Hand-over note, visit to the robot-car brand

They sell car kits online to schools and parents. They want a small servo-driven pan head that carries an ultrasonic rangefinder, so that a car can look left, ahead and right before it drives. They need 20,000 a year.

**Use**
- It turns 180 degrees, half to each side of ahead, at 460 degrees a second. Torque is 0.127 N m at stall and 0.04 N m steady.
- It measures from 2 cm to 4 m.
- It runs indoors on dusty floors, for an hour at a time.
- Children hold the head while it drives. Five seconds stalled must do no harm.
- Broken sensors cause many returns. The customer must be able to change the sensor without tools, pressing with about 10 N.
- Customers try it on a table before the car is built, so it must stand by itself.

**Fit**
- It bolts on top of two M3 standoffs, 10 mm apart.
- It may reach 50 mm above their tops and 20 mm below, and 40 mm from the turning axis, leads aside.
- It weighs 40 g at most, with its lead and the one spare M3 x 40 brass standoff that they pack with it.
- The output takes standard hobby horns: 20 teeth on 4.9 mm.
- The car gives 5 V at 1 A. Some cars feed the servo 6 V. Position comes as the usual hobby pulse, 0.5 to 2.5 ms for the full sweep.
- The servo connection is 200 mm away. Sensor wires are 2.54 mm jumpers.

**Post**
- The carton is 45 mm deep inside and gets dropped from 1 m.

**Our side**
We make micro servos and small circuit boards. Our gear moulds hold 0.03 mm on teeth and centres, and the board shop stocks one panel thickness, 1.6 mm.

# The design

## What loads a head this light

Moving the sensor takes little torque. The turning parts weigh about 13 g. Even with all of it at the 33.5 mm sweep radius, reaching 460°/s (8 rad/s) in 0.05 s needs 0.013 × 0.0335² × 160 = 0.0023 N m. The cases that size the parts are:

- a hand holding the head: 0.127 N m at the output, on the last teeth and the stops;
- a sensor being pressed in: 10 N, off the axis;
- 6 V on a motor meant for 4.8 V.

## Layout

A plate bolts to the standoffs by its tail. The servo hangs in a window in the plate. Its horn turns a second board, and the rangefinder stands upright in a socket on that board.

| Choice | Alternative | Why it loses |
|---|---|---|
| Servo hung in the plate: top 44.1 mm above the standoffs | Servo standing on the plate | 58.8 + 1.6 = 60.4 mm; limit 50 |
| Rangefinder in a socket: 39 mm deep when unplugged | Soldered in place | 58.8 × 46.6 × 45.8 mm is too big for a 45 mm carton; needs tools to change |
| Separate transmitter and receiver | One transducer for both | An echo from 2 cm returns in 0.12 ms, while eight cycles at 40 kHz last 0.2 ms |
| 138:1 gearing | 261:1, which runs at 460°/s without a limiter | 0.24 N m at stall puts about 73 MPa on the last teeth; acetal yields near 65 |
| 9 g servo | Next hobby size, about 17 g | About 43 g in all; limit 40 |

The horn lies on top of the turning board, with its hub passing down through a hole. This keeps the head 3.1 mm lower than a horn underneath. The price is that the board hangs from two 1.2 mm screws. Pressing 10 N on the sensor board's edge, 13.6 mm from the axis, pries against the arm's rear edge: 10 × (13.6 + 2.8) / 2.8 = 59 N, or 29 N a screw.

## Four gear stages in a 12.2 mm case

The motor is 10 mm wide, so with 1.0 mm walls the case becomes 12.2 mm. Wheels must then stay under 10 mm; the largest is 9.8. Three stages would need about 5.2:1 each. At the last stage's 0.35 module and 6.125 mm centres that means a pinion of under six teeth, so there are four stages: 10:45, 11:38, 12:37 and 9:26.

The motor stalls at 1.33 mN m. At 70% efficiency the output gives 1.33 × 138.5 × 0.7 = 129 mN m, against 127 needed. Free speed is 20,000 rpm / 138 = 870°/s. At 0.04 N m about 600°/s remains, so the controller can hold 460.

The last three stages share one centre distance. Two shafts therefore carry the train: a fixed 1.0 mm steel pin and the potentiometer's 1.36 mm shaft.

Tooth roots bear an estimated 39 MPa at stall, and 51 with all play and mould tolerance taken up. An unlimited 6 V would raise the latter to 64, right at yield. The controller therefore shortens the motor's pulses to give 4.8 V at most.

## Carrying and stopping the head

The output journal, 4.9 mm, runs in a 4.96 mm bore in the top cover. The horn's hub rests on a raised ring there, so a straight push from above goes into the case and not into the gears. Plugging in the sensor pushes off the axis: 10 × 13.6 = 136 N mm tips the journal in its bore and pulls on the centre screw. The potentiometer sits on the output axis and reads the head directly.

A lug on the output gear meets ribs in the cover at 95° to each side. The contact is 2.0 × 0.8 = 1.6 mm² at 3.8 mm radius: 127 / 3.8 = 33 N, or 21 MPa.

## Standing on the table

The bottom cover ends in a foot 36 mm square and 1.2 mm thick. On the bare case, 12 mm wide, the centre of mass would lie less than 1 mm inside the front edge. The foot keeps it about 12 mm inside at every angle, 26 mm up.

The hardest start and stop is a reversal at full speed in no time: 2 × 0.013 × 0.008 × 8 = 0.0017 N s, 41 mm up. About the foot's edge the inertia is at least 0.013 × 0.041² = 0.000022 kg m², so the blow carries at most (0.0017 × 0.041)² / (2 × 0.000022) = 0.00011 J, or 0.11 mJ. The outward pull of the turning head takes 1 mm of the 12. Tipping over the other 11 lifts 27 g by √(26² + 11²) − 26 = 2.2 mm, which needs 0.027 × 9.81 × 2.2 = 0.58 mJ.

The foot ends 5.6 mm short of the standoffs' centres, so it stays on in the car.

## Pieces at 20,000 a year

| Piece | Material | Process | What it asks of the shape |
|---|---|---|---|
| Base plate | FR4 | Drilled, routed | Flat, 1.6 mm panel |
| Upper, rangefinder and servo boards | FR4 | Etched, routed; the last two with parts placed | The same panel |
| Three case pieces | ABS | Injection moulded | 0.5° draft, partings at the seams, but the bottom cover's under its foot |
| Motor pinion | PA6 | Injection moulded | Blind bore, gate on the closed top |
| Three compound gears, output gear | Acetal | Injection moulded | Gates sunk in dimples |
| Horn | Acetal | Injection moulded | Parting under the arms |
| Labels (2) | PET | Die cut | Lap the lower seam |

The base plate is FR4 because an ABS plate of the same thickness would bend about nine times as far.

Bought: motor, 5 kΩ potentiometer, gear pin, two 16 mm transducers, crystal, headers, socket, screws and lead with plug. The chips of the servo and rangefinder boards are bought too, but aren't in the model yet. The customer packs the spare standoff.

## Wires, still and moving

The servo's lead is 250 mm long and leaves below the plate. Its 1.1 mm wires are pinched in a 0.8 mm gap between middle case and bottom cover. With the servo's plug on the car, only the sensor's jumpers move: they push onto an eight-pin header 16 mm behind the axis and need slack for 180°. The socket's tails are cropped to end 1.0 mm above the level of the servo's collar; the horn screws' points pass 0.7 mm over it.

## Assembly and service

1. Press the gear pin into the middle case and the pinion onto the motor. Solder potentiometer, lead and motor wires to the servo board.
2. Put board and motor in from below and close the bottom cover.
3. Stack the four gears from above.
4. Screw the top cover's ears to the base plate and lower both together, so the lead stays under the plate.
5. Drive four long screws from below and stick on the labels.
6. Fit the upper board with its horn, then the centre screw. Plug in the rangefinder.

The rangefinder pulls out by hand. The base plate comes off with the top cover.

## Check against the brief

| Target | Verdict |
|---|---|
| 180° sweep | Met; stops 5° beyond each end |
| 460°/s | The motor has the speed by calculation; the controller's limit is to be tested |
| 0.127 N m stall | Calculated 0.129 with 4.8 V at the motor; the 70% and the voltage lost in lead and bridge can use up that margin, so to be tested. On 5 V lead and bridge may have 0.2 / 0.75 = 0.27 Ω, to be checked against the chosen bridge first |
| 0.04 N m steady, an hour at a time | Torque met: 0.04 of 0.129, with at most 51 × 0.04 / 0.129 = 16 MPa in the teeth; heat, brush and potentiometer wear to be tested |
| 2 cm to 4 m | To be tested |
| 5 s stalled | Teeth below yield, 51 MPa against 65, but their fatigue over many holds is still to be worked out; 3.6 W × 5 s warms the motor about 11 K on average; to be tested |
| Sensor changed without tools, 10 N | Plugs by hand; 29 N a horn screw and the tipping load on the journal to be tested |
| 50 up, 20 down, 40 mm radius | Met: 44.1, 14.7, 33.5 |
| 40 g | 35 g estimated, with lead and standoff; to be weighed |
| M3 at 10 mm; 20-tooth horns; 2.54 mm jumpers | Met: 3.2 mm holes 10 mm apart, 20 teeth on 4.9 mm, header at 2.54 mm |
| 5 V, 1 A; 6 V servo supply; pulse | 0.77 A at stall; voltage limit and pulse control to be tested |
| Lead to 200 mm | Met: 250 mm, less about 14 inside the case, leaves 236 |
| Dusty floors | No seals and open transducers; to be tested |
| 45 mm carton | Met unplugged, 39 mm |
| 1 m drop | To be tested |
| Stands on a table | Met by calculation with slack jumpers: a reversal brings 0.11 mJ, tipping needs 0.58; the jumpers' pull to be tested |

Weak spots:

- On the table the head is light. A steady pull on the sensor's jumpers, 39 mm up, tips it at about 0.26 × 12 / 39 = 0.08 N, so they need slack there too. If slack proves too little, the foot has to grow, with notches for the standoffs.
- The turning parts' centre of mass lies some 8 mm ahead of the axis, outside the bearing ring, so the head leans through its running play. How far that tilts the beam at 4 m is to be worked out; too much calls for a longer journal bearing.
- Backlash at the head is an estimated 2.3°. Keeping it there needs bores and journal within 0.02 mm, tighter than the stated 0.03 for teeth. Our mould shop must confirm that it can hold this, or the bores need reaming and the journal turning.
- There is no clutch. A hand that forces the head beyond stall torque loads the teeth directly. At worst they yield at 0.129 × 65 / 51 = 0.16 N m, or 5 N at the sweep radius, so the output needs a slipping clutch before release.
- A maker without a servo line should buy the servo complete, and then needs a separate foot.

design.py (build123d, millimetres) builds the pieces and their assembly, and ends with product, the parts list, where each made piece names the folder of its shop programs. Its other words: bodies: what moves as one, the first standing still; joins: how the copies of a body hold; joints: a tree, each at 0 in the pose drawn; couples: gears, screws, belts and cables; cables: drawn only; order: each copy with the way it comes from, and how far; show: about six seconds of the product at work; part_of: the larger machine; yearly: how many are made in a year; spec: the ratings, loads, sizes and flows of such a product; drives: what moves each axis; tools: tool points with their payload. Part 1 of 2:

FILE: design.py
"""Pan head for a robot car: a 9 g micro servo in a plate, turning a board that carries an ultrasonic rangefinder."""

import math

from build123d import *


# The pan axis is z. The servo lies along y with its motor toward +y; the plate's tail points to +x.
PAN = 5
SWEEP = 90  # to each side of straight ahead
STOP = 95  # hard stops to each side

# Servo case
CASE_W, CASE_L, CASE_R = 12.2, 23, 0.8  # at the lower seam and the ears; the draft narrows it to 12.0 at the deck
WALL, FLOOR, SKIN, STEP, DRAFT = 1.0, 1.6, 0.9, 0.3, 0.5  # FLOOR is the roof too; SKIN lies over the output gear
LEAD_IN, BLEND = 0.3, 0.3  # chamfer of bores, spigots and tooth ends; radius of outer edges
SEAM_Z, EAR_Z, ROOF_Z, COLLAR_Z = 4.5, 16.3, 22.7, 27.3
EAR_SPAN, EAR_T, EAR_PITCH, EAR_HOLE, EAR_SLOT = 32.5, 2.3, 27.8, 2.2, 1.0
EAR_POCKET = (3.0, 3.4, 0.7)  # across, along, and the depth
AXIS_TO_EAR = 8.6
CASE_Y = EAR_PITCH / 2 - AXIS_TO_EAR  # middle of the case
EAR_HOLES = [(0, CASE_Y + s * EAR_PITCH / 2) for s in (-1, 1)]
COLLAR_D, LOBE_D = 12, 6.6  # round the output gear and the last pinion
THRUST_D, THRUST_Z = 7.4, 27.7  # the horn's hub runs on this ring, which carries the head
POST_INSET = 1.65  # the four case screws stand in the corners
POSTS = [(sx * (CASE_W / 2 - POST_INSET), CASE_Y + sy * (CASE_L / 2 - POST_INSET)) for sx in (-1, 1) for sy in (-1, 1)]
POST_D, POST_HOLE, POST_PILOT, PILOT_DEPTH = 3.0, 1.1, 0.8, 5.2
COLUMN_D, COLUMNS = 3.1, POSTS[::2]  # solid round the screws at the output's end; the motor leaves no room at the other
CASE_SCREW_D, CASE_SCREW_L, CASE_SCREW_HEAD, CASE_SCREW_Z = 1.0, 20, 1.6, 0.9
TAB_X, TAB_W, TAB_H = 2.4, 1.4, 0.8  # two tabs across the lower seam
SPIGOT_H, SLIP = 0.8, 0.05  # the deck enters the top cover, with this play a side
SEAT_PLAY = 0.1  # end play of the motor and the servo board, so that the covers always close
MOTOR_PLAY, NOSE_PLAY = 0.15, 0.03  # a can 0.1 over size is still free in its pocket; its nose locates it
DECK_Z = EAR_Z - 1.1  # underside of the gear deck
LABEL_L, LABEL_H, LABEL_R, LABEL_T, LABEL_Z = 17, 10, 0.8, 0.1, 7.7
FOOT_W, FOOT_T, FOOT_R = 36, 1.2, 4  # the bottom cover's foot, for the table; it ends short of the car's standoffs

# Gear train, 138 : 1, greased. Gears and bearings come from precision moulds: bores within +0.02, the journal within -0.02, teeth and centres within 0.03.
# Contact ratios are 1.34 to 1.44; at stall the tooth roots bear up to 39 MPa in acetal and 18 in nylon.
# With all play and that tolerance taken up, the ratios are 1.1 and the stresses 51 and 28.
# Each stage: pinion's teeth, wheel's teeth, module
STAGES = [(10, 45, 0.2), (11, 38, 0.25), (12, 37, 0.25), (9, 26, 0.35)]
# Each stage, in modules: shift (pinion out, wheel in), the pinion's addendum, the wheel's
TOOTH_FORMS = [(0.5, 0.9, 1.1), (0.25, 1.05, 0.9), (0.3, 1.05, 0.9), (0.3, 1.0, 0.9)]
BACKLASH = [0.04, 0.03, 0.03, 0.02]  # off each wheel's teeth
PRESSURE, ROOT_GAP = 20, 0.2  # the gap under the mate's tips is in modules
CENTRES = [m * (small + large) / 2 for small, large, m in STAGES]
PIN_Y = CENTRES[3]
MOTOR_Y = PIN_Y + CENTRES[0]
PIN_D, PIN_L, PIN_Z, POT_SHAFT_D, POT_FLAT = 1.0, 12, 14.6, 1.36, 0.35
PLAY, JOURNAL_PLAY, END_PLAY = 0.04, 0.06, 0.15  # gears on their shafts, the output in the cover, gears under the cover
GRIP = 0.01  # push fits of the pin, which is shut in at both ends, and of the pinion over its knurl
KNURL_D, KNURL_ROOT, KNURL_TEETH = 1.03, 0.95, 10  # straight knurl of the motor's shaft
CRUSH_R, CRUSH = 0.5, 0.1  # four ribs in the potentiometer's cup, and how far it crushes each
PINION_Z, PINION_H, PINION_BORE = 16.1, 2.2, 1.6  # its blind bore stops on the end of the motor's shaft
FIRST_T, SECOND_T, THIRD_T, OUTPUT_T, WHEEL_GAP = 0.8, 0.9, 2.2, 4.4, 0.2  # the wheels' face widths, and the gap under each
FIRST_Z = DECK_Z + WALL + WHEEL_GAP
SECOND_Z = FIRST_Z + FIRST_T + WHEEL_GAP
THIRD_Z = SECOND_Z + SECOND_T + WHEEL_GAP
OUTPUT_Z = THIRD_Z + THIRD_T + WHEEL_GAP
GEAR_TOP = OUTPUT_Z + OUTPUT_T
WHEEL_ROOM, FIRST_ROOM, WAIST = 5.08, 4.85, 5.2  # radii kept free in the cover and in the deck, and the gap in the spigot's sides
DIMPLE_D, DIMPLE_H = 1.4, 0.2  # each gate lies sunk in a wheel's underside
WHEEL_GATE, OUTPUT_GATE = (2.2, 0), (0, -3.9)
LUG_ANGLE, LUG_H, STOP_ANGLE, STOP_R = 30, 0.95, 24, 2.8  # stop lug on the output gear, and the cover's stop ribs, which bear 21 MPa at stall
HUB_R, RIM_R, OUTPUT_WEB, HUB_RELIEF = 1.8, 3.0, 2.0, END_PLAY  # the output gear is cored from below, and its hub leaves the second gear its end play
FLAT_L, FLAT_RIB_R, FLAT_CRUSH = 2.3, 0.12, 0.04  # the potentiometer shaft's flat in the output gear, and two ribs that take up its play
SOCKET_FLOOR = 0.8  # it stands on the shaft's end until the centre screw draws the gear up into the horn
SPLINE_D, SPLINE_ROOT, SPLINE_TEETH, SPLINE_TOP = 4.9, 4.5, 20, 30.5

# Motor, potentiometer and servo board
MOTOR_D, MOTOR_FLATS, MOTOR_CAN, MOTOR_CAP, MOTOR_SHAFT_D = 10, 8, 10.5, 1.5, 1.0
MOTOR_NOSE, MOTOR_TAIL, MOTOR_BOSS_H, MOTOR_TAG_X, MOTOR_TAG_H = 3.6, 3.0, 0.6, 3.3, 1.4
MOTOR_Z = DECK_Z - MOTOR_CAN - MOTOR_CAP  # rear face
POT_D, POT_H, POT_KEY, POT_FLOOR = 8.6, 3.4, 3.8, 0.6
POT_PIN_W, POT_PIN_L, POT_PIN_ROOT, POT_PIN_HOLE = 0.6, 2.4, 1.0, 0.8
TAG_W, TAG_T = 0.9, 0.25
POT_Z, SEAT_H = DECK_Z - POT_H, 2.2
DECK_BORES = [(0, POT_SHAFT_D + PLAY, LEAD_IN), (MOTOR_Y, MOTOR_NOSE + NOSE_PLAY, 0.2)]  # y, diameter, lead-in
BOARD_T = 1.6  # one stock for all four boards
CONTROL_W, CONTROL_Y = 9.6, (-4.8, 7.3)
CONTROL_Z = POT_Z - BOARD_T  # the potentiometer stands on the board
RIB_Y, RIB_X, RIB_T = (-2.7, 7.3), 3.8, 1.2  # two ribs of the bottom cover stand under the board's edges
TIES, TIE_PITCH, TIE_Y, TIE_Z = 3, 3, 1, 5.4  # cross ribs brace those two, and the lead lies over them
LEAD_D, WIRE_D, WIRE_PITCH, WIRE_HOLE, WIRE_BEND, LEAD_BEND = 1.1, 0.6, 1.5, 0.7, 3, 4
NOTCH_W, LEAD_Z, LEAD_GAP = 4.2, 6.1, 0.8  # the lead leaves here, pinched between the middle case and a tongue of the bottom cover
WIRES_Y, POT_PIN_Y = 5.6, -3.5
LEAD_PADS = [(k * WIRE_PITCH, WIRES_Y) for k in (-1, 0, 1)]  # ground, supply, pulse
MOTOR_PADS = [(k * WIRE_PITCH, WIRES_Y) for k in (-2, 2)]
POT_PADS = [(k * WIRE_PITCH, POT_PIN_Y) for k in (-1, 0, 1)]

# Base plate
PLATE_X, PLATE_W, PLATE_R = (-8.4, 26.1), 32, 7
WINDOW_W, WINDOW_L, WINDOW_R, EAR_PILOT = 12.8, 24.2, 1, 1.7  # the plate comes down over the middle case with the top cover, so the lead stays under it
LEG_HOLE, LEG_PITCH, LEG_EDGE = 3.2, 10, 2.5  # for two M3 standoffs on the car
LEG_HOLES = [(PLATE_X[1] - LEG_EDGE, CASE_Y + s * LEG_PITCH / 2) for s in (-1, 1)]

# Horn and upper board, in the head's frame (x ahead)
HORN_REACH, HORN_T, HORN_HUB, HORN_ROOT, HORN_TIP = 16, 1.5, 7, 6.2, 4.2
HORN_DROP = SPLINE_TOP - THRUST_Z
HORN_RECESS, HORN_WEB = 4.2, 0.9  # the web under the centre screw
HORN_SCREWS = [(0, s * 4.8) for s in (-1, 1)]
HORN_SCREW_HOLE, HORN_PILOT = 1.4, 1.0
UPPER_X, UPPER_W, UPPER_R, HUB_HOLE = (-20, 13.5), 31.5, 4, 7.2
UPPER_Z = SPLINE_TOP  # its top face, against the horn's arms
HEADER_X, SOCKET_X = -16, 9.6

# Connectors: 2.54 pitch, 0.64 square pins
PITCH, SQUARE, PIN_HOLE, PIN_OUT, PIN_TAIL = 2.54, 0.64, 1.0, 6, 3
SQUARE_GRIP = 0.02  # bars and contacts are this much closer than their pins
SOCKET_W, SOCKET_H, CONTACT_W, CONTACT_H, CONTACT_L = 2.5, 8.5, 1.2, 7.9, 6.6
SOCKET_TAIL = 2.2  # cropped, to pass 1 over the servo's top
ANGLED_RISE = 3.2  # from the rangefinder's back to its pins
PLUG_L, PLUG_W, PLUG_T, PLUG_CONTACT = 14, 7.9, 2.6, 1.6  # three-way servo plug

# Rangefinder, in its own frame (x along the board, y up, z ahead from its back)
RANGE_L, RANGE_H, RANGE_HOLE = 45, 20, 1.4
RANGE_HOLES = [(sx * 20.6, sy * 8.2) for sx in (-1, 1) for sy in (-1, 1)]
RANGE_PINS_Y = -8.5
CAN_D, CAN_L, CAN_MOUTH, CAN_WALL, CAN_R, CAN_PITCH = 16, 12.2, 13.2, 0.3, 0.9, 26
CAN_XS = (-CAN_PITCH / 2, CAN_PITCH / 2)  # transmitter, receiver
CAN_PIN_D, CAN_PIN_PITCH, CAN_PIN_HOLE = 1.0, 10, 1.2
MESH_PITCH, MESH_GAP, MESH_T, MESH_ANGLE = 0.7, 0.3, 0.2, 25
SOUND_BASE_H, PEDESTAL_D, PEDESTAL_H, SILICONE_H = 2.6, 7, 2.2, 0.6
PIEZO_D, DISC_D, DISC_T, CONE_D, CONE_H = 7.6, 9.2, 0.25, 7, 1.6
PIEZO_Z = SOUND_BASE_H + PEDESTAL_H + SILICONE_H
CRYSTAL_L, CRYSTAL_W, CRYSTAL_H, CRYSTAL_Y = 11, 4.6, 3.6, 7.1  # HC-49/S
CRYSTAL_PITCH, CRYSTAL_HOLE = 4.88, 0.8

UP = (Align.CENTER, Align.CENTER, Align.MIN)
DOWN = (Align.CENTER, Align.CENTER, Align.MAX)
LEAN = math.tan(math.radians(DRAFT))


def level(z):
    return Plane.XY.offset(z)


def polar(radius, angle):
    return radius * math.cos(math.radians(angle)), radius * math.sin(math.radians(angle))


def row(count):
    return [(k - (count - 1) / 2) * PITCH for k in range(count)]


def case_outline(z, inset=0.0):
    with BuildSketch(level(z)) as outline:
        with Locations((0, CASE_Y)):
            RectangleRounded(CASE_W - 2 * inset, CASE_L - 2 * inset, max(CASE_R - inset, 0.3))
    return outline.sketch


def case_room(z, inset=0.0):
    """The room inside the case's walls, less the four screw posts."""
    with BuildSketch(level(z)) as room:
        with Locations((0, CASE_Y)):
            Rectangle(CASE_W - 2 * (WALL + inset), CASE_L - 2 * (WALL + inset))
        with Locations(*POSTS):
            Circle(POST_D / 2 + inset, mode=Mode.SUBTRACT)
        Circle(WHEEL_ROOM - inset)
    return room.sketch


def lower_room():
    """The room of the motor and the servo board, at the lower seam."""
    with BuildSketch(level(SEAM_Z)) as room:
        with Locations((0, CASE_Y)):
            RectangleRounded(CASE_W - 2 * WALL, CASE_L - 2 * WALL, 0.3)
        with Locations(*COLUMNS):
            Circle(COLUMN_D / 2, mode=Mode.SUBTRACT)
    return room.sketch


def sector(z, radii, middle, angle):
    inner, outer = radii
    with BuildSketch(level(z)) as sketch:
        with BuildLine():
            ends = (middle - angle / 2, middle + angle / 2)
            for radius in radii:
                ThreePointArc(polar(radius, ends[0]), polar(radius, middle), polar(radius, ends[1]))
            for end in ends:
                Line(polar(inner, end), polar(outer, end))
        make_face()
    return sketch.sketch


def tips(stage):
    """Tip radii of a stage's pinion and wheel."""
    (small, large, module), (shift, pinion_addendum, wheel_addendum) = STAGES[stage], TOOTH_FORMS[stage]
    return module * (small / 2 + shift + pinion_addendum), module * (large / 2 - shift + wheel_addendum)


def teeth(z, stage, member, shift, thinning):
    """The outline of a stage's pinion (member 0) or wheel (1), with one tooth on +x: involute as deep as its mate touches, and a round root below."""
    alpha, module, centres = math.radians(PRESSURE), STAGES[stage][2], CENTRES[stage]
    count, tip, mate_tip = STAGES[stage][member], tips(stage)[member], tips(stage)[1 - member]
    pitch, step = module * count / 2, 360 / count
    base, mate_base = pitch * math.cos(alpha), (centres - pitch) * math.cos(alpha)
    start = math.hypot(base, centres * math.sin(alpha) - math.sqrt(mate_tip**2 - mate_base**2))
    root = centres - mate_tip - ROOT_GAP * module
    thickness = module * (math.pi / 2 + 2 * shift * math.tan(alpha)) - thinning

    def half(radius):
        roll = math.acos(base / radius)
        return math.degrees(thickness / (2 * pitch) + math.tan(alpha) - alpha - math.tan(roll) + roll)

    radii = [start + (tip - start) * f for f in (0, 0.05, 0.15, 0.4, 0.7, 1)]
    slope = half(start) - math.degrees(math.acos(base / start))
    with BuildLine() as tooth:
        for side in (-1, 1):
            foot, flank, gap = Vector(polar(start, side * half(start))), Vector(polar(1, side * slope)), Vector(polar(1, side * step / 2))
            Spline(*[polar(r, side * half(r)) for r in radii])
            Bezier(foot, foot - flank * (foot.dot(gap) - root) / flank.dot(gap), gap * root)
        ThreePointArc(polar(tip, -half(tip)), polar(tip, 0), polar(tip, half(tip)))
    with BuildSketch(level(z)) as outline:
        add(Face(Wire([edge.rotate(Axis.Z, k * step) for k in range(count) for edge in tooth.edges()])))
    return outline.sketch


def pinion(stage, z):
    return teeth(z, stage, 0, TOOTH_FORMS[stage][0], 0)


def wheel(stage, z):
    return teeth(z, stage, 1, -TOOTH_FORMS[stage][0], BACKLASH[stage])


def end_chamfer(radius, z, size):
    """The section that is turned off the upper ends of teeth with that tip radius."""
    with BuildSketch(Plane.XZ) as section:
        Polygon((radius - 2 * size, z + size), (radius + size, z - 2 * size), (radius + size, z + size), align=None)
    return section.sketch


def serration(z, tip, root, count):
    corners = [(root, -0.4), (tip, -0.1), (tip, 0.1), (root, 0.4)]
    with BuildSketch(level(z)) as outline:
        Polygon(*[polar(d / 2, (k + f) * 360 / count) for k in range(count) for d, f in corners], align=None)
    return outline.sketch


def servo_spline(z, more):
    """The 9 g servo's output spline: 20 teeth on 4.9."""
    return serration(z, SPLINE_D + more, SPLINE_ROOT + more, SPLINE_TEETH)


def flatted(z, diameter, flat, angle=0):
    """A round with one flat, that far from its axis."""
    with BuildSketch(level(z)) as outline:
        Circle(diameter / 2)
        with Locations(Location(polar(flat + diameter / 2, angle), angle)):
            Rectangle(diameter, diameter, mode=Mode.SUBTRACT)
    return outline.sketch


def motor_section(z, y=0.0, more=0.0):
    with BuildSketch(level(z)) as section:
        with Locations((0, y)):
            Circle((MOTOR_D + more) / 2)
            Rectangle(2 * MOTOR_D, MOTOR_FLATS + more, mode=Mode.INTERSECT)
    return section.sketch


# The servo's three case pieces, moulded in translucent blue ABS. They are drawn where they stand.

def make_bottom_cover():
    rib_out = CASE_W / 2 - WALL - SLIP
    with BuildPart() as cover:
        with BuildSketch():
            with Locations((0, CASE_Y)):
                RectangleRounded(FOOT_W, FOOT_W, FOOT_R)
        extrude(amount=FOOT_T, taper=DRAFT)
        fillet(cover.edges().group_by(Axis.Z)[-1], BLEND)
        extrude(case_outline(0, -SEAM_Z * LEAN), amount=SEAM_Z, taper=DRAFT)  # the walls widen down to the foot, so that the mould opens upward
        extrude(lower_room(), amount=FLOOR - SEAM_Z, taper=DRAFT, mode=Mode.SUBTRACT)
        with BuildSketch(level(FLOOR)):  # below the motor the walls are as thick as the floor
            with Locations((0, CASE_Y)):
                Rectangle(CASE_W - WALL, CASE_L - WALL)
                Rectangle(CASE_W - 2 * FLOOR, CASE_L - 2 * FLOOR, mode=Mode.SUBTRACT)
        extrude(amount=MOTOR_Z - STEP - FLOOR)
        with Locations(*[(x, y, FLOOR) for x, y in POSTS if (x, y) not in COLUMNS]):
            Cylinder(POST_INSET - 0.1, MOTOR_Z - STEP - FLOOR, align=UP)  # shoulders over the screw heads
        with Locations((0, MOTOR_Y, FLOOR)):
            Cylinder(MOTOR_TAIL / 2 + WALL, MOTOR_Z - SEAT_PLAY - FLOOR, align=UP)  # cup under the motor
            Cylinder(MOTOR_TAIL / 2 + SLIP, MOTOR_Z - FLOOR, align=UP, mode=Mode.SUBTRACT)
        rib_y, rib_l = sum(RIB_Y) / 2, RIB_Y[1] - RIB_Y[0]
        with BuildSketch(level(SEAM_Z)):  # two ribs enter the middle case, and hold the board and the potentiometer up in their seat
            with Locations(*[(s * (RIB_X + rib_out + WALL / 2) / 2, rib_y) for s in (-1, 1)]):
                Rectangle(rib_out + WALL / 2 - RIB_X, rib_l)
        extrude(amount=FLOOR - SEAM_Z, taper=-DRAFT)
        with BuildSketch(level(SEAM_Z)):
            with Locations(*[(s * (RIB_X + rib_out) / 2, rib_y) for s in (-1, 1)]):
                Rectangle(rib_out - RIB_X, rib_l)
        extrude(amount=CONTROL_Z - SEAT_PLAY - SEAM_Z, taper=DRAFT)
        with BuildSketch(level(TIE_Z)):
            with Locations((0, TIE_Y)):
                with GridLocations(0, TIE_PITCH, 1, TIES):
                    Rectangle(2 * RIB_X + WALL, RIB_T)
        extrude(amount=FLOOR - TIE_Z, taper=-DRAFT)
        crests = cover.edges().group_by(Axis.Z)[-1].filter_by(Axis.Y).sort_by(Axis.X)
        chamfer([crests[0], crests[-1]], LEAD_IN)
        with Locations((0, CASE_Y - CASE_L / 2 + WALL, FLOOR)):
            Box(CASE_W - 2 * POST_INSET, WALL, SEAM_Z - FLOOR, align=UP)
        with Locations((0, CASE_Y - CASE_L / 2 + 0.75 * WALL, SEAM_Z)):
            Box(NOTCH_W - 2 * SLIP, 1.5 * WALL, LEAD_Z - LEAD_GAP / 2 - SEAM_Z, align=UP)  # tongue under the lead
        with Locations(*[(s * TAB_X, CASE_Y + CASE_L / 2, SEAM_Z) for s in (-1, 1)]):
            Box(TAB_W + 2 * SLIP, 2.4 * WALL, TAB_H + SLIP, align=DOWN, mode=Mode.SUBTRACT)
        with Locations(*POSTS):
            Cylinder(POST_HOLE / 2, SEAM_Z, align=UP, mode=Mode.SUBTRACT)
            Cylinder(CASE_SCREW_HEAD / 2 + 0.1, CASE_SCREW_Z, align=UP, mode=Mode.SUBTRACT)
    return cover.part


def make_middle_case():
    deck, cup_z, ledge_z = EAR_Z + SPIGOT_H, DECK_Z - SEAT_H, POT_Z + STEP
    end, clear = CASE_Y + CASE_L / 2, 2 * (POST_INSET + POST_HOLE)
    with BuildPart() as case:
        extrude(case_outline(SEAM_Z), amount=EAR_Z - SEAM_Z, taper=DRAFT)
        extrude(case_room(EAR_Z, SLIP), amount=SPIGOT_H - LEAD_IN)
        extrude(case_room(deck - LEAD_IN, SLIP), amount=LEAD_IN, taper=45)
        with Locations((0, PIN_Y, EAR_Z)):  # the first wheel lies sunk in the spigot
            Box(CASE_W, WAIST, SPIGOT_H, align=UP, mode=Mode.SUBTRACT)
        with Locations((0, PIN_Y, DECK_Z + WALL)):
            Cylinder(FIRST_ROOM, deck - DECK_Z, align=UP, mode=Mode.SUBTRACT)
        extrude(lower_room(), amount=DECK_Z - SEAM_Z, taper=DRAFT, mode=Mode.SUBTRACT)
        with BuildSketch(level(DECK_Z)):  # above the servo board the walls thicken, and a partition guides the motor
            with Locations((0, CASE_Y - CASE_L / 2 + WALL + STEP / 3)):
                Rectangle(CASE_W - clear, 2 * STEP)
            with Locations(*[(s * (CASE_W / 2 - WALL - STEP / 3), CASE_Y) for s in (-1, 1)]):
                Rectangle(2 * STEP, CASE_L - clear)
            with Locations((0, MOTOR_Y - (MOTOR_FLATS + RIB_T) / 2)):
                Rectangle(CASE_W - WALL, RIB_T)
        extrude(amount=ledge_z - DECK_Z, taper=DRAFT)
        with BuildSketch(level(cup_z)):  # the potentiometer's cup and the pin's boss
            Circle(POT_D / 2 + RIB_T)
            with Locations((0, -POT_KEY)):  # solid from the cup to the walls and screw columns
                Rectangle(CASE_W - WALL, COLUMN_D)
            with Locations((0, PIN_Y - 0.3)):
                Rectangle(PIN_D + 2 * WALL, PIN_D + 2 * WALL)
            with Locations((0, end - WALL)):
                Rectangle(CASE_W - clear, 2 * STEP)
        extrude(amount=SEAT_H)
        with BuildSketch(level(SEAM_Z)):  # the side walls follow the motor's can
            with Locations(*[(s * (RIB_X + CASE_W / 2 - WALL / 2) / 2, MOTOR_Y - MOTOR_FLATS / 4) for s in (-1, 1)]):
                Rectangle(CASE_W / 2 - WALL / 2 - RIB_X, MOTOR_FLATS / 2)
        extrude(amount=DECK_Z - SEAM_Z, taper=-DRAFT)
        with Locations(*[(s * TAB_X, end - (WALL + STEP) / 2, SEAM_Z) for s in (-1, 1)]):
            Box(TAB_W, WALL + STEP, TAB_H, align=DOWN)
        with BuildSketch(level(SEAM_Z)):  # the tabs run on inside, as guides for the motor's flat
            with Locations(*[(s * TAB_X, end - WALL) for s in (-1, 1)]):
                Rectangle(TAB_W, 2 * STEP)
        extrude(amount=cup_z - SEAM_Z, taper=-DRAFT)
        extrude(motor_section(SEAM_Z - TAB_H, MOTOR_Y, MOTOR_PLAY + 2 * (DECK_Z - SEAM_Z + TAB_H) * LEAN), amount=DECK_Z - SEAM_Z + TAB_H, taper=DRAFT, mode=Mode.SUBTRACT)
        extrude(flatted(cup_z, POT_D + 2 * SLIP, POT_KEY, -90), amount=SEAT_H, mode=Mode.SUBTRACT)
        with BuildSketch(level(cup_z)):
            with PolarLocations(POT_D / 2 - CRUSH + CRUSH_R, 4, 45):
                Circle(CRUSH_R)
        extrude(amount=SEAT_H)
        with Locations((0, 0, cup_z)):
            Cone(POT_D / 2 + 0.3, POT_D / 2 - 0.3, 0.6, align=UP, mode=Mode.SUBTRACT)
        with Locations((0, PIN_Y, FIRST_Z)):
            Cylinder(PIN_D / 2 + WALL, WHEEL_GAP, align=DOWN)  # thrust face of the first gear
            CounterSinkHole((PIN_D - GRIP) / 2, PIN_D / 2 + LEAD_IN, FIRST_Z - PIN_Z, 90)
        with BuildSketch(level(deck)):  # thrust face of the second gear, cut back round the first wheel
            Circle(POT_SHAFT_D / 2 + RIB_T)
            with Locations((0, PIN_Y)):
                Circle(FIRST_ROOM, mode=Mode.SUBTRACT)
        extrude(amount=SECOND_Z - deck)
        for y, bore, lead_in in DECK_BORES:
            with Locations((0, y, DECK_Z)):
                Cylinder(bore / 2, SECOND_Z - DECK_Z, align=UP, mode=Mode.SUBTRACT)
                Cone(bore / 2 + lead_in, bore / 2, lead_in, align=UP, mode=Mode.SUBTRACT)
        with Locations(*[(x, y, EAR_Z) for x, y in POSTS]):
            Hole(POST_HOLE / 2, EAR_Z - SEAM_Z)
        with Locations((0, CASE_Y - CASE_L / 2, SEAM_Z)):
            Box(NOTCH_W, 2.4 * WALL, LEAD_Z + LEAD_GAP / 2 - SEAM_Z, align=UP, mode=Mode.SUBTRACT)
    return case.part


def make_top_cover():
    across, along, deep = EAR_POCKET
    roof, ceiling, stop_z = ROOF_Z - FLOOR, COLLAR_Z - SKIN, GEAR_TOP + END_PLAY
    bore, stop_at = SPLINE_D + JOURNAL_PLAY, STOP + (LUG_ANGLE + STOP_ANGLE) / 2
    with BuildPart() as cover:
        with BuildSketch(level(EAR_Z)):
            with Locations((0, CASE_Y)):
                RectangleRounded(CASE_W, EAR_SPAN, CASE_R / 2)
        extrude(amount=EAR_T, taper=DRAFT)
        fillet(cover.edges().group_by(Axis.Z)[-1], BLEND / 2)
        extrude(case_outline(EAR_Z), amount=ROOF_Z - EAR_Z, taper=DRAFT)
        fillet(cover.edges().group_by(Axis.Z)[-1], BLEND)
        for y, d in ((0, COLLAR_D), (PIN_Y, LOBE_D)):
            with Locations((0, y, roof)):
                Cone(d / 2, d / 2 - (COLLAR_Z - roof) * LEAN, COLLAR_Z - roof, align=UP)
        chamfer(cover.edges().group_by(Axis.Z)[-1], 0.25)
        with Locations((0, 0, COLLAR_Z)):
            Cylinder(THRUST_D / 2, THRUST_Z - COLLAR_Z, align=UP)
        extrude(case_room(EAR_Z), amount=roof - EAR_Z, taper=DRAFT, mode=Mode.SUBTRACT)
        for y, d, top in ((0, COLLAR_D, ceiling), (PIN_Y, LOBE_D, stop_z)):
            with Locations((0, y, roof)):
                Cone(d / 2 - WALL, d / 2 - WALL - (top - roof) * LEAN, top - roof, align=UP, mode=Mode.SUBTRACT)
        for s in (-1, 1):  # stop ribs, and an arch that ties them and holds the output gear down
            extrude(sector(stop_z, (STOP_R, COLLAR_D / 2 - WALL / 2), -90 + s * stop_at, STOP_ANGLE), amount=ceiling - stop_z)
        extrude(sector(stop_z, (STOP_R, STOP_R + WALL), 90, 2 * (180 - stop_at)), amount=ceiling - stop_z)
        with Locations((0, PIN_Y, stop_z)):
            Cylinder(PIN_D / 2 + WALL, ceiling - stop_z, align=UP)
            Cylinder((PIN_D + PLAY / 2) / 2, PIN_Z + PIN_L + SEAT_PLAY - stop_z, align=UP, mode=Mode.SUBTRACT)  # socket of the gear pin
            Cone(PIN_D / 2 + LEAD_IN, PIN_D / 2, 0.2, align=UP, mode=Mode.SUBTRACT)
        with Locations((0, 0, ceiling)):  # the output's bearing
            Cylinder(bore / 2, THRUST_Z - ceiling, align=UP, mode=Mode.SUBTRACT)
            Cone(bore / 2 + LEAD_IN, bore / 2, LEAD_IN, align=UP, mode=Mode.SUBTRACT)
        with Locations(*[(x, y, EAR_Z) for x, y in POSTS]):
            Cylinder(POST_PILOT / 2, PILOT_DEPTH, align=UP, mode=Mode.SUBTRACT)
        with BuildSketch(level(EAR_Z)):
            with Locations(*EAR_HOLES):
                Circle(EAR_HOLE / 2)
            with Locations(*[(0, CASE_Y + s * EAR_SPAN / 2) for s in (-1, 1)]):
                Rectangle(EAR_SLOT, EAR_SPAN - EAR_PITCH)
        extrude(amount=EAR_T, mode=Mode.SUBTRACT)
        with BuildSketch(level(EAR_Z)):  # the ears are cored from below
            with Locations(*[(sx * (CASE_W / 2 - WALL - across / 2), CASE_Y + sy * (EAR_SPAN / 2 - WALL - along / 2)) for sx in (-1, 1) for sy in (-1, 1)]):
                RectangleRounded(across, along, 0.4)
        extrude(amount=deep, mode=Mode.SUBTRACT)
    return cover.part


def make_label():
    with BuildPart() as label:
        with BuildSketch():
            RectangleRounded(LABEL_L, LABEL_H, LABEL_R)
        extrude(amount=LABEL_T)
    return label.part


# Gears, each on z = 0 about its own axis

def make_motor_pinion():
    bore = MOTOR_SHAFT_D - GRIP
    with BuildPart() as gear:
        extrude(pinion(0, 0), amount=PINION_H)
        revolve(end_chamfer(tips(0)[0], PINION_H, LEAD_IN), axis=Axis.Z, mode=Mode.SUBTRACT)
        Cylinder(bore / 2, PINION_BORE, align=UP, mode=Mode.SUBTRACT)
        Cone(bore / 2 + LEAD_IN / 2, bore / 2, LEAD_IN, align=UP, mode=Mode.SUBTRACT)
    return gear.part


def compound_gear(stage, face, height, shaft):
    bore = shaft + PLAY
    with BuildPart() as gear:
        extrude(pinion(stage + 1, face), amount=height - face)
        revolve(end_chamfer(tips(stage + 1)[0], height, LEAD_IN), axis=Axis.Z, mode=Mode.SUBTRACT)
        extrude(wheel(stage, 0), amount=face)
        Hole(bore / 2)
        Cone(bore / 2 + LEAD_IN, bore / 2, LEAD_IN, align=UP, mode=Mode.SUBTRACT)
        with Locations(WHEEL_GATE):
            Cone(DIMPLE_D / 2, DIMPLE_D / 2 - DIMPLE_H, DIMPLE_H, align=UP, mode=Mode.SUBTRACT)
    return gear.part


def make_first_gear():
    return compound_gear(0, FIRST_T, THIRD_Z - FIRST_Z, PIN_D)


def make_second_gear():
    return compound_gear(1, SECOND_T, OUTPUT_Z - SECOND_Z, POT_SHAFT_D)


def make_third_gear():
    return compound_gear(2, THIRD_T, GEAR_TOP - THIRD_Z, PIN_D)


def make_output_gear():
    spline, top, mouth = THRUST_Z - OUTPUT_Z, SPLINE_TOP - OUTPUT_Z, POT_SHAFT_D / 2 + LEAD_IN
    with BuildPart() as gear:
        extrude(wheel(3, 0), amount=OUTPUT_T)
        extrude(sector(0, (HUB_R, tips(3)[1] + SLIP), -90, LUG_ANGLE), amount=OUTPUT_T + LUG_H)  # stop lug, where the teeth never mesh
        Cylinder(SPLINE_D / 2, spline, align=UP)  # journal
        extrude(servo_spline(spline, -0.02), amount=top - spline)
        revolve(end_chamfer(SPLINE_D / 2, top, LEAD_IN), axis=Axis.Z, mode=Mode.SUBTRACT)
        with BuildSketch():  # cored from below, between hub and rim
            Circle(RIM_R)
            Circle(HUB_R, mode=Mode.SUBTRACT)
        extrude(amount=OUTPUT_T - OUTPUT_WEB, taper=1, mode=Mode.SUBTRACT)
        Cylinder((HUB_R + RIM_R) / 2, HUB_RELIEF, align=UP, mode=Mode.SUBTRACT)
        extrude(flatted(HUB_RELIEF, POT_SHAFT_D + 0.02, POT_FLAT + FLAT_CRUSH), amount=FLAT_L, mode=Mode.SUBTRACT)
        with Locations(*[(POT_FLAT - FLAT_CRUSH + FLAT_RIB_R, s * POT_SHAFT_D / 4, HUB_RELIEF) for s in (-1, 1)]):
            Cylinder(FLAT_RIB_R, FLAT_L, align=UP)
        with Locations((0, 0, HUB_RELIEF)):  # the lead-in ramps the flat and its ribs too
            Cone(mouth, POT_FLAT / 2, mouth - POT_FLAT / 2, align=UP, mode=Mode.SUBTRACT)
        with Locations((0, 0, top)):
            CounterSinkHole(0.8, 0.8 + LEAD_IN, top - HUB_RELIEF - FLAT_L - SOCKET_FLOOR, 90)  # pilot of the centre screw
        with Locations(OUTPUT_GATE):
            Cone(DIMPLE_D / 2, DIMPLE_D / 2 - DIMPLE_H, DIMPLE_H, align=UP, mode=Mode.SUBTRACT)
    return gear.part


def make_horn():
    """The arms' underside is z = 0."""
    with BuildPart() as horn:
        with BuildSketch():
            with Locations(*[(0, s * (HORN_REACH - HORN_TIP / 2)) for s in (-1, 1)]):
                Circle(HORN_TIP / 2)
            tip = HORN_REACH - HORN_TIP / 2
            Polygon((HORN_ROOT / 2, 0), (HORN_TIP / 2, tip), (-HORN_TIP / 2, tip), (-HORN_ROOT / 2, 0), (-HORN_TIP / 2, -tip), (HORN_TIP / 2, -tip), align=None)
            Circle(HORN_HUB / 2)
        extrude(amount=HORN_T, taper=1)
        fillet(horn.edges().group_by(Axis.Z)[-1], BLEND)
        Cylinder(HORN_HUB / 2, HORN_DROP, align=DOWN)
        chamfer(horn.edges().group_by(Axis.Z)[0], 0.3)
        extrude(servo_spline(0, 0.02), amount=-HORN_DROP, mode=Mode.SUBTRACT)
        with Locations((0, 0, -HORN_DROP)):
            Cone(SPLINE_D / 2 + 0.2, SPLINE_ROOT / 2 - 0.1, 0.4, align=UP, mode=Mode.SUBTRACT)
        with Locations((0, 0, HORN_T)):
            CounterBoreHole(1.1, HORN_RECESS / 2, HORN_T - HORN_WEB)
        with Locations(*HORN_SCREWS):
            Hole(HORN_SCREW_HOLE / 2)
    return horn.part


# The four boards, each on z = 0

def make_base_plate():
    with BuildPart() as plate:
        with BuildSketch() as outline:
            with Locations((sum(PLATE_X) / 2, CASE_Y)):
                Rectangle(PLATE_X[1] - PLATE_X[0], PLATE_W)
            fillet(outline.vertices().group_by(Axis.X)[-1], PLATE_R)
            with Locations((0, CASE_Y)):
                RectangleRounded(WINDOW_W, WINDOW_L, WINDOW_R, mode=Mode.SUBTRACT)
        extrude(amount=BOARD_T)
        with Locations(*EAR_HOLES):
            Hole(EAR_PILOT / 2)
        with Locations(*LEG_HOLES):
            Hole(LEG_HOLE / 2)
    return plate.part


def make_upper_board():
    with BuildPart() as board:
        with BuildSketch() as outline:
            with Locations((sum(UPPER_X) / 2, 0)):
                Rectangle(UPPER_X[1] - UPPER_X[0], UPPER_W)
            fillet(outline.vertices().group_by(Axis.X)[0], UPPER_R)
        extrude(amount=BOARD_T)
        Hole(HUB_HOLE / 2)
        with Locations(*HORN_SCREWS):
            Hole(HORN_PILOT / 2)
        with Locations(*[(HEADER_X, y) for y in row(8)], *[(SOCKET_X, y) for y in row(4)]):
            Hole(PIN_HOLE / 2)
    return board.part


def make_rangefinder_board():
    with BuildPart() as board:
        Box(RANGE_L, RANGE_H, BOARD_T, align=UP)
        with Locations(*RANGE_HOLES):
            Hole(RANGE_HOLE / 2)
        with Locations(*[(x, s * CAN_PIN_PITCH / 2) for x in CAN_XS for s in (-1, 1)]):
            Hole(CAN_PIN_HOLE / 2)
        with Locations(*[(s * CRYSTAL_PITCH / 2, CRYSTAL_Y) for s in (-1, 1)]):
            Hole(CRYSTAL_HOLE / 2)
        with Locations(*[(x, RANGE_PINS_Y) for x in row(4)]):
            Hole(PIN_HOLE / 2)
    return board.part


def make_servo_board():
    """Its parts face the bottom cover."""
    with BuildPart() as board:
        with BuildSketch():
            with Locations((0, sum(CONTROL_Y) / 2)):
                Rectangle(CONTROL_W, CONTROL_Y[1] - CONTROL_Y[0])
            with Locations(*COLUMNS):
                Circle(COLUMN_D / 2 + 0.25, mode=Mode.SUBTRACT)
        extrude(amount=BOARD_T)
        with Locations(*LEAD_PADS, *MOTOR_PADS):
            Hole(WIRE_HOLE / 2)
        with Locations(*POT_PADS):
            Hole(POT_PIN_HOLE / 2)
    return board.part


# Bought: the motor (front face on z = 0) and the potentiometer (top face on z = 0)

def make_motor_can():
    with BuildPart() as can:
        extrude(motor_section(0), amount=-MOTOR_CAN)
        chamfer(can.edges().group_by(Axis.Z)[-1], 0.3)
        Cylinder(MOTOR_NOSE / 2, MOTOR_BOSS_H, align=UP)
        Hole(MOTOR_SHAFT_D / 2 + 0.02)
    return can.part


def make_motor_brush_cap():
    rear = -MOTOR_CAN - MOTOR_CAP
    with BuildPart() as cap:
        extrude(motor_section(rear), amount=MOTOR_CAP)
        with Locations((0, 0, rear)):
            Cylinder(MOTOR_TAIL / 2, MOTOR_BOSS_H, align=DOWN)
            Cylinder(MOTOR_SHAFT_D / 2 + 0.02, MOTOR_CAP, align=UP, mode=Mode.SUBTRACT)
        with Locations(*[(s * MOTOR_TAG_X, 0, rear) for s in (-1, 1)]):
            Box(TAG_W, TAG_T, MOTOR_TAG_H, align=DOWN)  # solder tags
    return cap.part


def make_motor_shaft():
    with BuildPart() as shaft:
        with Locations((0, 0, -MOTOR_CAN - MOTOR_CAP)):
            Cylinder(MOTOR_SHAFT_D / 2, PINION_Z + PINION_BORE - MOTOR_Z, align=UP)
        chamfer(shaft.edges().group_by(Axis.Z)[-1], 0.1)
        extrude(serration(PINION_Z - DECK_Z, KNURL_D, KNURL_ROOT, KNURL_TEETH), amount=PINION_BORE - LEAD_IN)
    return shaft.part


def make_potentiometer_body():
    with BuildPart() as body:
        extrude(flatted(0, POT_D, POT_KEY, -90), amount=-POT_H)
        chamfer(body.edges().group_by(Axis.Z)[-1], 0.2)
        Hole(POT_SHAFT_D / 2 + 0.02, POT_H - POT_FLOOR)
        with Locations(*[(x, y, -POT_H) for x, y in POT_PADS]):
            Box(POT_PIN_W, TAG_T, POT_PIN_ROOT, align=UP, mode=Mode.SUBTRACT)
    return body.part


def make_potentiometer_pins():
    with BuildPart() as pins:
        with Locations(*[(x, y, POT_PIN_ROOT - POT_H) for x, y in POT_PADS]):
            Box(POT_PIN_W, TAG_T, POT_PIN_ROOT + POT_PIN_L, align=DOWN)
    return pins.part


def make_potentiometer_shaft():
    foot, shoulder = POT_FLOOR - POT_H, OUTPUT_Z - DECK_Z
    with BuildPart() as shaft:
        with Locations((0, 0, foot)):
            Cylinder(POT_SHAFT_D / 2, shoulder - foot, align=UP)
        extrude(flatted(shoulder, POT_SHAFT_D, POT_FLAT), amount=HUB_RELIEF + FLAT_L - SEAT_PLAY)
        chamfer(shaft.edges().group_by(Axis.Z)[-1], 0.1)
    return shaft.part


def make_gear_pin():
    with BuildPart() as pin:
        Cylinder(PIN_D / 2, PIN_L, align=UP)
        chamfer(pin.edges().filter_by(GeomType.CIRCLE), 0.12)
    return pin.part


# Bought: the 40 kHz open transducer, its back on z = 0

def make_transducer_can():
    with BuildPart() as can:
        Cylinder(CAN_D / 2, CAN_L, align=UP)
        fillet(can.edges().group_by(Axis.Z)[-1], CAN_R)
        fillet(can.edges().group_by(Axis.Z)[0], CAN_WALL / 2)
        with BuildSketch(Plane.XZ) as room:
            Rectangle(CAN_D / 2 - CAN_WALL, CAN_L - CAN_WALL, align=Align.MIN)
            fillet(room.vertices().group_by(Axis.X)[-1].sort_by(Axis.Y)[-1], CAN_R - CAN_WALL)
        revolve(axis=Axis.Z, mode=Mode.SUBTRACT)
        Hole(CAN_MOUTH / 2)
    return can.part


def make_transducer_mesh():
    count = int(CAN_MOUTH / MESH_PITCH) + 1
    spots = [(k - (count - 1) / 2) * MESH_PITCH for k in range(count)]
    gaps = [Wire.make_rect(MESH_GAP, MESH_GAP, Plane((x, y, 0))) for x in spots for y in spots if math.hypot(x, y) < CAN_MOUTH / 2]
    with BuildPart() as mesh:
        with BuildSketch(level(CAN_L - CAN_WALL)):
            add(Face(Wire.make_circle(CAN_D / 2 - CAN_R), gaps))
        extrude(amount=-MESH_T)
    return mesh.part


def make_transducer_base():
    with BuildPart() as base:
        Cylinder(CAN_D / 2 - CAN_WALL, SOUND_BASE_H, align=UP)
        Cylinder(PEDESTAL_D / 2, SOUND_BASE_H + PEDESTAL_H, align=UP)
        with Locations((0, 0, SOUND_BASE_H + PEDESTAL_H)):
            Hole(PEDESTAL_D / 2 - 1.3, PEDESTAL_H)
        with Locations(*[(0, s * CAN_PIN_PITCH / 2) for s in (-1, 1)]):
            Hole(CAN_PIN_D / 2)
    return base.part


def make_transducer_pin():
    """With the fine wire that joins it to the element, which lies toward -y."""
    reach = CAN_PIN_PITCH / 2 - PIEZO_D / 2 + 0.2
    with BuildPart() as pin:
        with Locations((0, 0, -PIN_TAIL)):
            Cylinder(CAN_PIN_D / 2, PIN_TAIL + SOUND_BASE_H + 0.8, align=UP)
        with Locations((0, -reach / 2, SOUND_BASE_H + 0.5)):
            Box(0.15, reach, 0.15, align=UP)
        with Locations((0, 0.075 - reach, SOUND_BASE_H + 0.5)):
            Box(0.15, 0.15, PIEZO_Z - SOUND_BASE_H - 0.5, align=UP)
    return pin.part


def make_transducer_cushion():
    with BuildPart() as ring:  # at the element's node
        with BuildSketch(level(PIEZO_Z)):
            Circle(PEDESTAL_D / 2 - 0.3)
            Circle(PEDESTAL_D / 2 - 1.3, mode=Mode.SUBTRACT)
        extrude(amount=-SILICONE_H)
    return ring.part


def make_transducer_piezo():
    with BuildPart() as disc:
        with Locations((0, 0, PIEZO_Z)):
            Cylinder(PIEZO_D / 2, DISC_T, align=UP)
    return disc.part


def make_transducer_cone():
    foot = PIEZO_Z + 2 * DISC_T
    with BuildPart() as cone:  # on its metal plate
        with Locations((0, 0, foot)):
            Cylinder(DISC_D / 2, DISC_T, align=DOWN)
            Cone(0.9, CONE_D / 2, CONE_H, align=UP)
        with Locations((0, 0, foot + 0.2)):
            Cone(0.9, CONE_D / 2 - 0.3, CONE_H - 0.2, align=UP, mode=Mode.SUBTRACT)
    return cone.part


def make_crystal():
    with BuildPart() as crystal:
        with BuildSketch():
            SlotOverall(CRYSTAL_L, CRYSTAL_W)
        extrude(amount=0.7)
        with BuildSketch():
            SlotOverall(CRYSTAL_L - 0.9, CRYSTAL_W - 0.9)
        extrude(amount=CRYSTAL_H)
        fillet(crystal.edges().group_by(Axis.Z)[-1], 0.4)
        with Locations(*[(s * CRYSTAL_PITCH / 2, 0) for s in (-1, 1)]):
            Cylinder(0.22, PIN_TAIL, align=DOWN)
    return crystal.part


# Bought: connectors, each on its board's face at z = 0 with its row along y

def header_bar(count):
    with BuildPart() as bar:
        with BuildSketch():
            Rectangle(PITCH, count * PITCH)
            with Locations(*[(s * PITCH / 2, y) for s in (-1, 1) for y in row(count + 1)]):
                Rectangle(PITCH / 4, PITCH / 4, rotation=45, mode=Mode.SUBTRACT)  # where the strip snaps
            with Locations(*[(0, y) for y in row(count)]):
                Rectangle(SQUARE - SQUARE_GRIP, SQUARE - SQUARE_GRIP, mode=Mode.SUBTRACT)
        extrude(amount=PITCH)
    return bar.part


def make_header_bar():
    return header_bar(8)


def make_header_pins():
    with BuildPart() as pins:
        with Locations(*[(0, y, -PIN_TAIL) for y in row(8)]):
            Box(SQUARE, SQUARE, PIN_TAIL + PITCH + PIN_OUT, align=UP)
        chamfer(pins.edges().group_by(Axis.Z)[-1] + pins.edges().group_by(Axis.Z)[0], 0.15)
    return pins.part


def make_angled_header_bar():
    return header_bar(4)


def make_angled_header_pin():
    """It rises through the bar, then turns toward +x."""
    low, high, tip = ANGLED_RISE - SQUARE / 2, ANGLED_RISE + SQUARE / 2, PITCH / 2 + PIN_OUT
    with BuildPart() as pin:
        with BuildSketch(Plane.XZ) as side:
            Polygon((-SQUARE / 2, -PIN_TAIL), (SQUARE / 2, -PIN_TAIL), (SQUARE / 2, low), (tip, low), (tip, high), (-SQUARE / 2, high), align=None)
            fillet(side.vertices().group_by(Axis.X)[0].sort_by(Axis.Y)[-1], SQUARE)
        extrude(amount=SQUARE / 2, both=True)
        chamfer(pin.edges().group_by(Axis.X)[-1], 0.15)
    return pin.part


def make_socket_strip():
    with BuildPart() as strip:
        Box(SOCKET_W, 4 * PITCH, SOCKET_H, align=UP)
        with Locations(*[(0, y) for y in row(4)]):
            Box(CONTACT_W, CONTACT_W, CONTACT_H, align=UP, mode=Mode.SUBTRACT)
            Box(0.9, 0.9, SOCKET_H, align=UP, mode=Mode.SUBTRACT)
        with BuildSketch(level(SOCKET_H)):
            with Locations(*[(0, y) for y in row(4)]):
                Rectangle(1.5, 1.5)
        extrude(amount=-0.35, taper=45, mode=Mode.SUBTRACT)
    return strip.part


def make_socket_contact():
    with BuildPart() as contact:  # a spring sleeve, a little closer than its pin
        Box(CONTACT_W, CONTACT_W, CONTACT_H, align=UP)
        Box(0.3, 0.6, SOCKET_TAIL, align=DOWN)
        with Locations((0, 0, CONTACT_H)):
            Box(SQUARE - SQUARE_GRIP, SQUARE - SQUARE_GRIP, CONTACT_L, align=DOWN, mode=Mode.SUBTRACT)
    return contact.part


def make_plug_housing():
    """The wires enter at x = 0; it plugs onto three header pins toward +x."""
    with BuildPart() as plug:
        with Locations((PLUG_L / 2, 0, 0)):
            Box(PLUG_L, PLUG_W, PLUG_T, align=UP)
        chamfer(plug.edges().filter_by(Axis.X).group_by(Axis.Z)[-1], 0.5)  # keyed by its bevels
        with Locations(*[(PLUG_L / 2 - 0.5, y, PLUG_T / 2) for y in row(3)]):
            Box(PLUG_L - 1, PLUG_CONTACT, PLUG_CONTACT, mode=Mode.SUBTRACT)
        with Locations(*[(PLUG_L, y, PLUG_T / 2) for y in row(3)]):
            Box(2, 1, 1, mode=Mode.SUBTRACT)
        with Locations(*[(PLUG_L * 0.6, y, PLUG_T) for y in row(3)]):
            Box(2.5, 1.4, 1.2, mode=Mode.SUBTRACT)  # latch windows
    return plug.part


def make_plug_contact():
    with BuildPart() as contact:  # crimped on its core
        with Locations((PLUG_L / 2, 0, PLUG_T / 2)):
            Box(PLUG_L - 2, PLUG_CONTACT, PLUG_CONTACT)
        with Locations((PLUG_L - 1, 0, PLUG_T / 2)):
            Box(2 * PIN_OUT, SQUARE, SQUARE, mode=Mode.SUBTRACT)
    return contact.part


# Bought: screws

def tapping_screw(d, length, head):
    high, point = 0.44 * head, 0.8 * d
    with BuildPart() as screw:
        Cylinder(head / 2, high, align=UP)
        fillet(screw.edges().group_by(Axis.Z)[-1], 0.75 * high)
        Cylinder(d / 2, length - point, align=DOWN)
        with Locations((0, 0, -length)):
            Cone(0.1 * d, d / 2, point, align=UP)
        with BuildSketch(level(high)):  # cross recess
            Rectangle(0.56 * head, 0.15 * head)
            Rectangle(0.15 * head, 0.56 * head)
        extrude(amount=-0.6 * high, mode=Mode.SUBTRACT)
    return screw.part


def make_ear_screw():
    return tapping_screw(2, 8, 3.8)


def make_centre_screw():
    return tapping_screw(2, 6.5, 3.8)


def make_horn_screw():
    return tapping_screw(1.2, 4, 2.3)


def make_case_screw():
    return tapping_screw(CASE_SCREW_D, CASE_SCREW_L, CASE_SCREW_HEAD)


def meshed(angle, stage, toward):
    """The turn of a stage's pinion, which lies in that direction from its wheel, when the wheel stands at angle."""
    small, large, _ = STAGES[stage]
    return toward + 180 + 180 / small - (angle - toward) * large / small


THIRD_TURN = meshed(PAN, 3, 90)
SECOND_TURN = meshed(THIRD_TURN, 2, -90)
FIRST_TURN = meshed(SECOND_TURN, 1, 90)
MOTOR_TURN = meshed(FIRST_TURN, 0, 90)

HEAD = Rot(0, 0, PAN)
RANGE = HEAD * Plane((SOCKET_X + ANGLED_RISE, 0, UPPER_Z + SOCKET_H + PITCH / 2 - RANGE_PINS_Y), x_dir=(0, 1, 0), z_dir=(1, 0, 0)).location
CANS = [RANGE * Pos(x, 0, BOARD_T) for x in CAN_XS]
ANGLED = RANGE * Pos(0, RANGE_PINS_Y, 0) * Rot(0, 0, -90) * Rot(180, 0, 0)
MOTOR, POT = Pos(0, MOTOR_Y, DECK_Z), Pos(0, 0, DECK_Z)
LABEL_X = CASE_W / 2 - (LABEL_Z - SEAM_Z) * LEAN

# The flat lead's middle, 250 long in all: x, y, z, and the twist of the ribbon in degrees
LEAD_WAY = [(1.8, -10.2, 6.5, 10), (6.4, -12.3, 8.4, 60), (11.5, -12, 9.6, 95), (19, -9.5, 6.7, 120), (25.5, -7.5, 3.4, 160), (32.5, -2.6, 1.9, 215), (42, 6.5, 2.2, 235),
            (47.8, 14.5, 3.5, 235), (49.8, 23, 5, 230), (47, 31.5, 7, 215), (38.5, 41.2, 10, 190), (28.8, 47.5, 12.5, 160), (16.5, 50, 14.5, 115), (-1, 50.5, 16, 90),
            (-17.5, 47, 16, 90), (-31.5, 36.5, 14.5, 90), (-44, 16, 9, 80), (-50, 8, 5, 60), (-56, -3, 2, 30), (-61, -14, PLUG_T / 2, 0)]
PLUG_HEADING, PLUG_FAN = 245, 14
PLUG = Pos(*(a + b for a, b in zip(LEAD_WAY[-1], polar(PLUG_FAN, PLUG_HEADING))), 0) * Rot(0, 0, PLUG_HEADING)


def way(*stations):
    return [["frame", [round(v, 2) for v in at], [round(v, 3) for v in Vector(*along).normalized()]] for at, along in stations]


def lead_core(k):
    """One core of the lead, from its pad on the servo board to its contact in the plug; k is -1, 0 or 1."""
    x, y = LEAD_PADS[k + 1]
    wall = CASE_Y - CASE_L / 2
    heading = (*polar(1, PLUG_HEADING), 0)
    middles = [Vector(0, wall, LEAD_Z), *(Vector(*p[:3]) for p in LEAD_WAY), PLUG.position + Vector(0, 0, PLUG_T / 2)]
    stations = [((x, y, CONTROL_Z), (0, 0, -1)), ((x, y, LEAD_Z + LEAD_BEND), (0, 0, -1)), ((x, y - LEAD_BEND, LEAD_Z), (0, -1, 0)), ((x, wall - 0.2, LEAD_Z), (0, -1, 0))]
    for before, here, after, station in zip(middles, middles[1:], middles[2:], LEAD_WAY):
        along = (here - before).normalized() + (after - here).normalized()
        left = Vector(0, 0, 1).cross(along).normalized()
        up = along.normalized().cross(left)
        across, rise = polar(k * LEAD_D, station[3])
        stations.append((here + left * across + up * rise, along))
    stations += [((PLUG * Pos(depth, k * PITCH, PLUG_T / 2)).position, heading) for depth in (-0.5, 3)]
    return way(*stations)

def motor_wire(k):
    (x, y), tag, z = MOTOR_PADS[k], (2 * k - 1) * MOTOR_TAG_X, MOTOR_Z - MOTOR_TAG_H + 0.5
    return way(((tag, MOTOR_Y - 0.1, z), (0, -1, 0)), ((tag, y + WIRE_BEND, z), (0, -1, 0)), ((x, y, z + WIRE_BEND), (0, 0, 1)), ((x, y, CONTROL_Z), (0, 0, 1)))


if __name__ == "__main__":
    label, ear_screw, horn_screw, case_screw = make_label(), make_ear_screw(), make_horn_screw(), make_case_screw()
    angled_pin, socket_contact, plug_contact = make_angled_header_pin(), make_socket_contact(), make_plug_contact()
    can, mesh, base, can_pin = make_transducer_can(), make_transducer_mesh(), make_transducer_base(), make_transducer_pin()
    cushion, piezo, cone = make_transducer_cushion(), make_transducer_piezo(), make_transducer_cone()
    assembly = Compound(children=[
        Pos(0, 0, EAR_Z - BOARD_T) * make_base_plate(),  # Base plate-1
        Location() * make_bottom_cover(),  # Bottom cover-1
        Location() * make_middle_case(),  # Middle case-1
        Location() * make_top_cover(),  # Top cover-1
        *[Pos(0, CASE_Y, LABEL_Z) * Rot(0, 0, turn) * Pos(0, -LABEL_X, 0) * Rot(90 - DRAFT, 0, 0) * label for turn in (90, -90)],  # Label
        *[Pos(x, y, CASE_SCREW_Z) * Rot(180, 0, 0) * case_screw for x, y in POSTS],  # Case screw
        *[Pos(x, y, EAR_Z + EAR_T) * Rot(0, 0, 20) * ear_screw for x, y in EAR_HOLES],  # Ear screw
        MOTOR * make_motor_can(),  # Motor can-1
        MOTOR * make_motor_brush_cap(),  # Motor brush cap-1
        MOTOR * make_motor_shaft(),  # Motor shaft-1
        POT * make_potentiometer_body(),  # Potentiometer body-1
        POT * make_potentiometer_pins(),  # Potentiometer pins-1
        POT * HEAD * make_potentiometer_shaft(),  # Potentiometer shaft-1
        Pos(0, 0, CONTROL_Z + BOARD_T) * Rot(0, 180, 0) * make_servo_board(),  # Servo board-1
        Pos(0, PIN_Y, PIN_Z) * make_gear_pin(),  # Gear pin-1
        Pos(0, MOTOR_Y, PINION_Z) * Rot(0, 0, MOTOR_TURN) * make_motor_pinion(),  # Motor pinion-1
        Pos(0, PIN_Y, FIRST_Z) * Rot(0, 0, FIRST_TURN) * make_first_gear(),  # First gear-1
        Pos(0, 0, SECOND_Z) * Rot(0, 0, SECOND_TURN) * make_second_gear(),  # Second gear-1
        Pos(0, PIN_Y, THIRD_Z) * Rot(0, 0, THIRD_TURN) * make_third_gear(),  # Third gear-1
        HEAD * Pos(0, 0, OUTPUT_Z) * make_output_gear(),  # Output gear-1
        HEAD * Pos(0, 0, UPPER_Z) * make_horn(),  # Horn-1
        HEAD * Pos(0, 0, UPPER_Z + HORN_WEB) * make_centre_screw(),  # Centre screw-1
        *[HEAD * Pos(x, y, UPPER_Z + HORN_T) * horn_screw for x, y in HORN_SCREWS],  # Horn screw
        HEAD * Pos(0, 0, UPPER_Z - BOARD_T) * make_upper_board(),  # Upper board-1
        HEAD * Pos(HEADER_X, 0, UPPER_Z) * make_header_bar(),  # Header bar-1
        HEAD * Pos(HEADER_X, 0, UPPER_Z) * make_header_pins(),  # Header pins-1
        HEAD * Pos(SOCKET_X, 0, UPPER_Z) * make_socket_strip(),  # Socket strip-1
        *[HEAD * Pos(SOCKET_X, y, UPPER_Z) * socket_contact for y in row(4)],  # Socket contact
        RANGE * make_rangefinder_board(),  # Rangefinder board-1
        ANGLED * make_angled_header_bar(),  # Angled header bar-1
        *[ANGLED * Pos(0, -y, 0) * angled_pin for y in row(4)],  # Angled header pin
        RANGE * Pos(0, CRYSTAL_Y, BOARD_T) * make_crystal(),  # Crystal-1
        *[place * can for place in CANS],  # Transducer can
        *[place * Rot(0, 0, MESH_ANGLE) * mesh for place in CANS],  # Transducer mesh
        *[place * base for place in CANS],  # Transducer base
        *[place * Rot(0, 0, turn) * Pos(0, CAN_PIN_PITCH / 2, 0) * can_pin for place in CANS for turn in (0, 180)],  # Transducer pin
        *[place * cushion for place in CANS],  # Transducer cushion
        *[place * piezo for place in CANS],  # Transducer piezo
        *[place * cone for place in CANS],  # Transducer cone
        PLUG * make_plug_housing(),  # Plug housing-1
        *[PLUG * Pos(0, y, 0) * plug_contact for y in row(3)],  # Plug contact
    ])


def transducer(n):
    return [f"Transducer {part}-{n}" for part in ("can", "mesh", "base", "cushion", "piezo", "cone")] + [f"Transducer pin-{2 * n - k}" for k in (1, 0)]


def copies(name, count):
    return [f"{name}-{k + 1}" for k in range(count)]


def case_screw_thread():
    return [{"male": True, "d": CASE_SCREW_D, "pitch": -0.35, "from": [0, 0, 0], "to": [0, 0, -CASE_SCREW_L]}]


CASE_BLUE, GEAR_WHITE = "#1420a8 translucent plastic", "#f2eee6 plastic"
MOTOR_UNIT = "brushed DC motor M10, 10 x 8 x 12, 4.8 V, 20000 rpm, 0.75 A and 1.33 mN m stalled, knurled shaft"
POT_UNIT = "servo potentiometer 5k linear, 8.6 mm, 1.36 shaft with flat, board pins"
CAN_UNIT = "ultrasonic transducer 40 kHz, 16 mm, open type"
HEADER_UNIT = "pin header 1x8, 2.54 mm pitch, straight"
ANGLED_UNIT = "right-angle pin strip, 4-way, 2.54 mm pitch, bar on the board"
SOCKET_UNIT = "socket strip, 4-way, 2.54 mm pitch, 8.5 mm high, sleeve contacts"
PLUG_UNIT = "servo lead connector, 3-way, 2.54 mm pitch, 5 V supply and pulse, 3 A"
MOTOR_COPIES = ["Motor can-1", "Motor brush cap-1", "Motor shaft-1"]
POT_COPIES = ["Potentiometer body-1", "Potentiometer shaft-1", "Potentiometer pins-1"]
CONTACTS, ANGLED_PINS = copies("Socket contact", 4), copies("Angled header pin", 4)
ABOVE, BELOW = [0, 0, 1], [0, 0, -1]
AHEAD, BEHIND = [*polar(1, PAN), 0], [*polar(1, PAN + 180), 0]
RATIOS = [-large / small for small, large, _ in STAGES]

product = {
    "name": "Servo ultrasonic sensor pan head",
    "yearly": 20000,
    "part_of": "robot car",
    "pieces": {
        "Base plate": {"folder": "base_plate", "material": "FR4", "finish": "#e8eaf8 plastic"},
        "Upper board": {"folder": "upper_board", "material": "FR4", "finish": "#e8eaf8 plastic"},
        "Rangefinder board": {"folder": "rangefinder_board", "material": "FR4", "finish": "#1c2a80 plastic"},
        "Servo board": {"folder": "servo_board", "material": "FR4", "finish": "#1c6a3c plastic"},
        "Bottom cover": {"folder": "bottom_cover", "material": "ABS", "finish": CASE_BLUE},
        "Middle case": {"folder": "middle_case", "material": "ABS", "finish": CASE_BLUE},
        "Top cover": {"folder": "top_cover", "material": "ABS", "finish": CASE_BLUE},
        "Label": {"folder": "label", "material": "PET", "finish": "black plastic"},
        "Motor pinion": {"folder": "motor_pinion", "material": "PA6", "finish": GEAR_WHITE},
        "First gear": {"folder": "first_gear", "material": "acetal (POM)", "finish": GEAR_WHITE},
        "Second gear": {"folder": "second_gear", "material": "acetal (POM)", "finish": GEAR_WHITE},
        "Third gear": {"folder": "third_gear", "material": "acetal (POM)", "finish": GEAR_WHITE},
        "Output gear": {"folder": "output_gear", "material": "acetal (POM)", "finish": GEAR_WHITE},
        "Horn": {"folder": "horn", "material": "acetal (POM)", "finish": "#ece6ee plastic"},
        "Gear pin": {"bought": "ISO2338 1x12"},
        "Case screw": {"bought": "self-tapping micro screw 1.0 x 20, head 1.6", "material": "steel", "finish": "nickel", "grams": 0.13, "threads": case_screw_thread()},
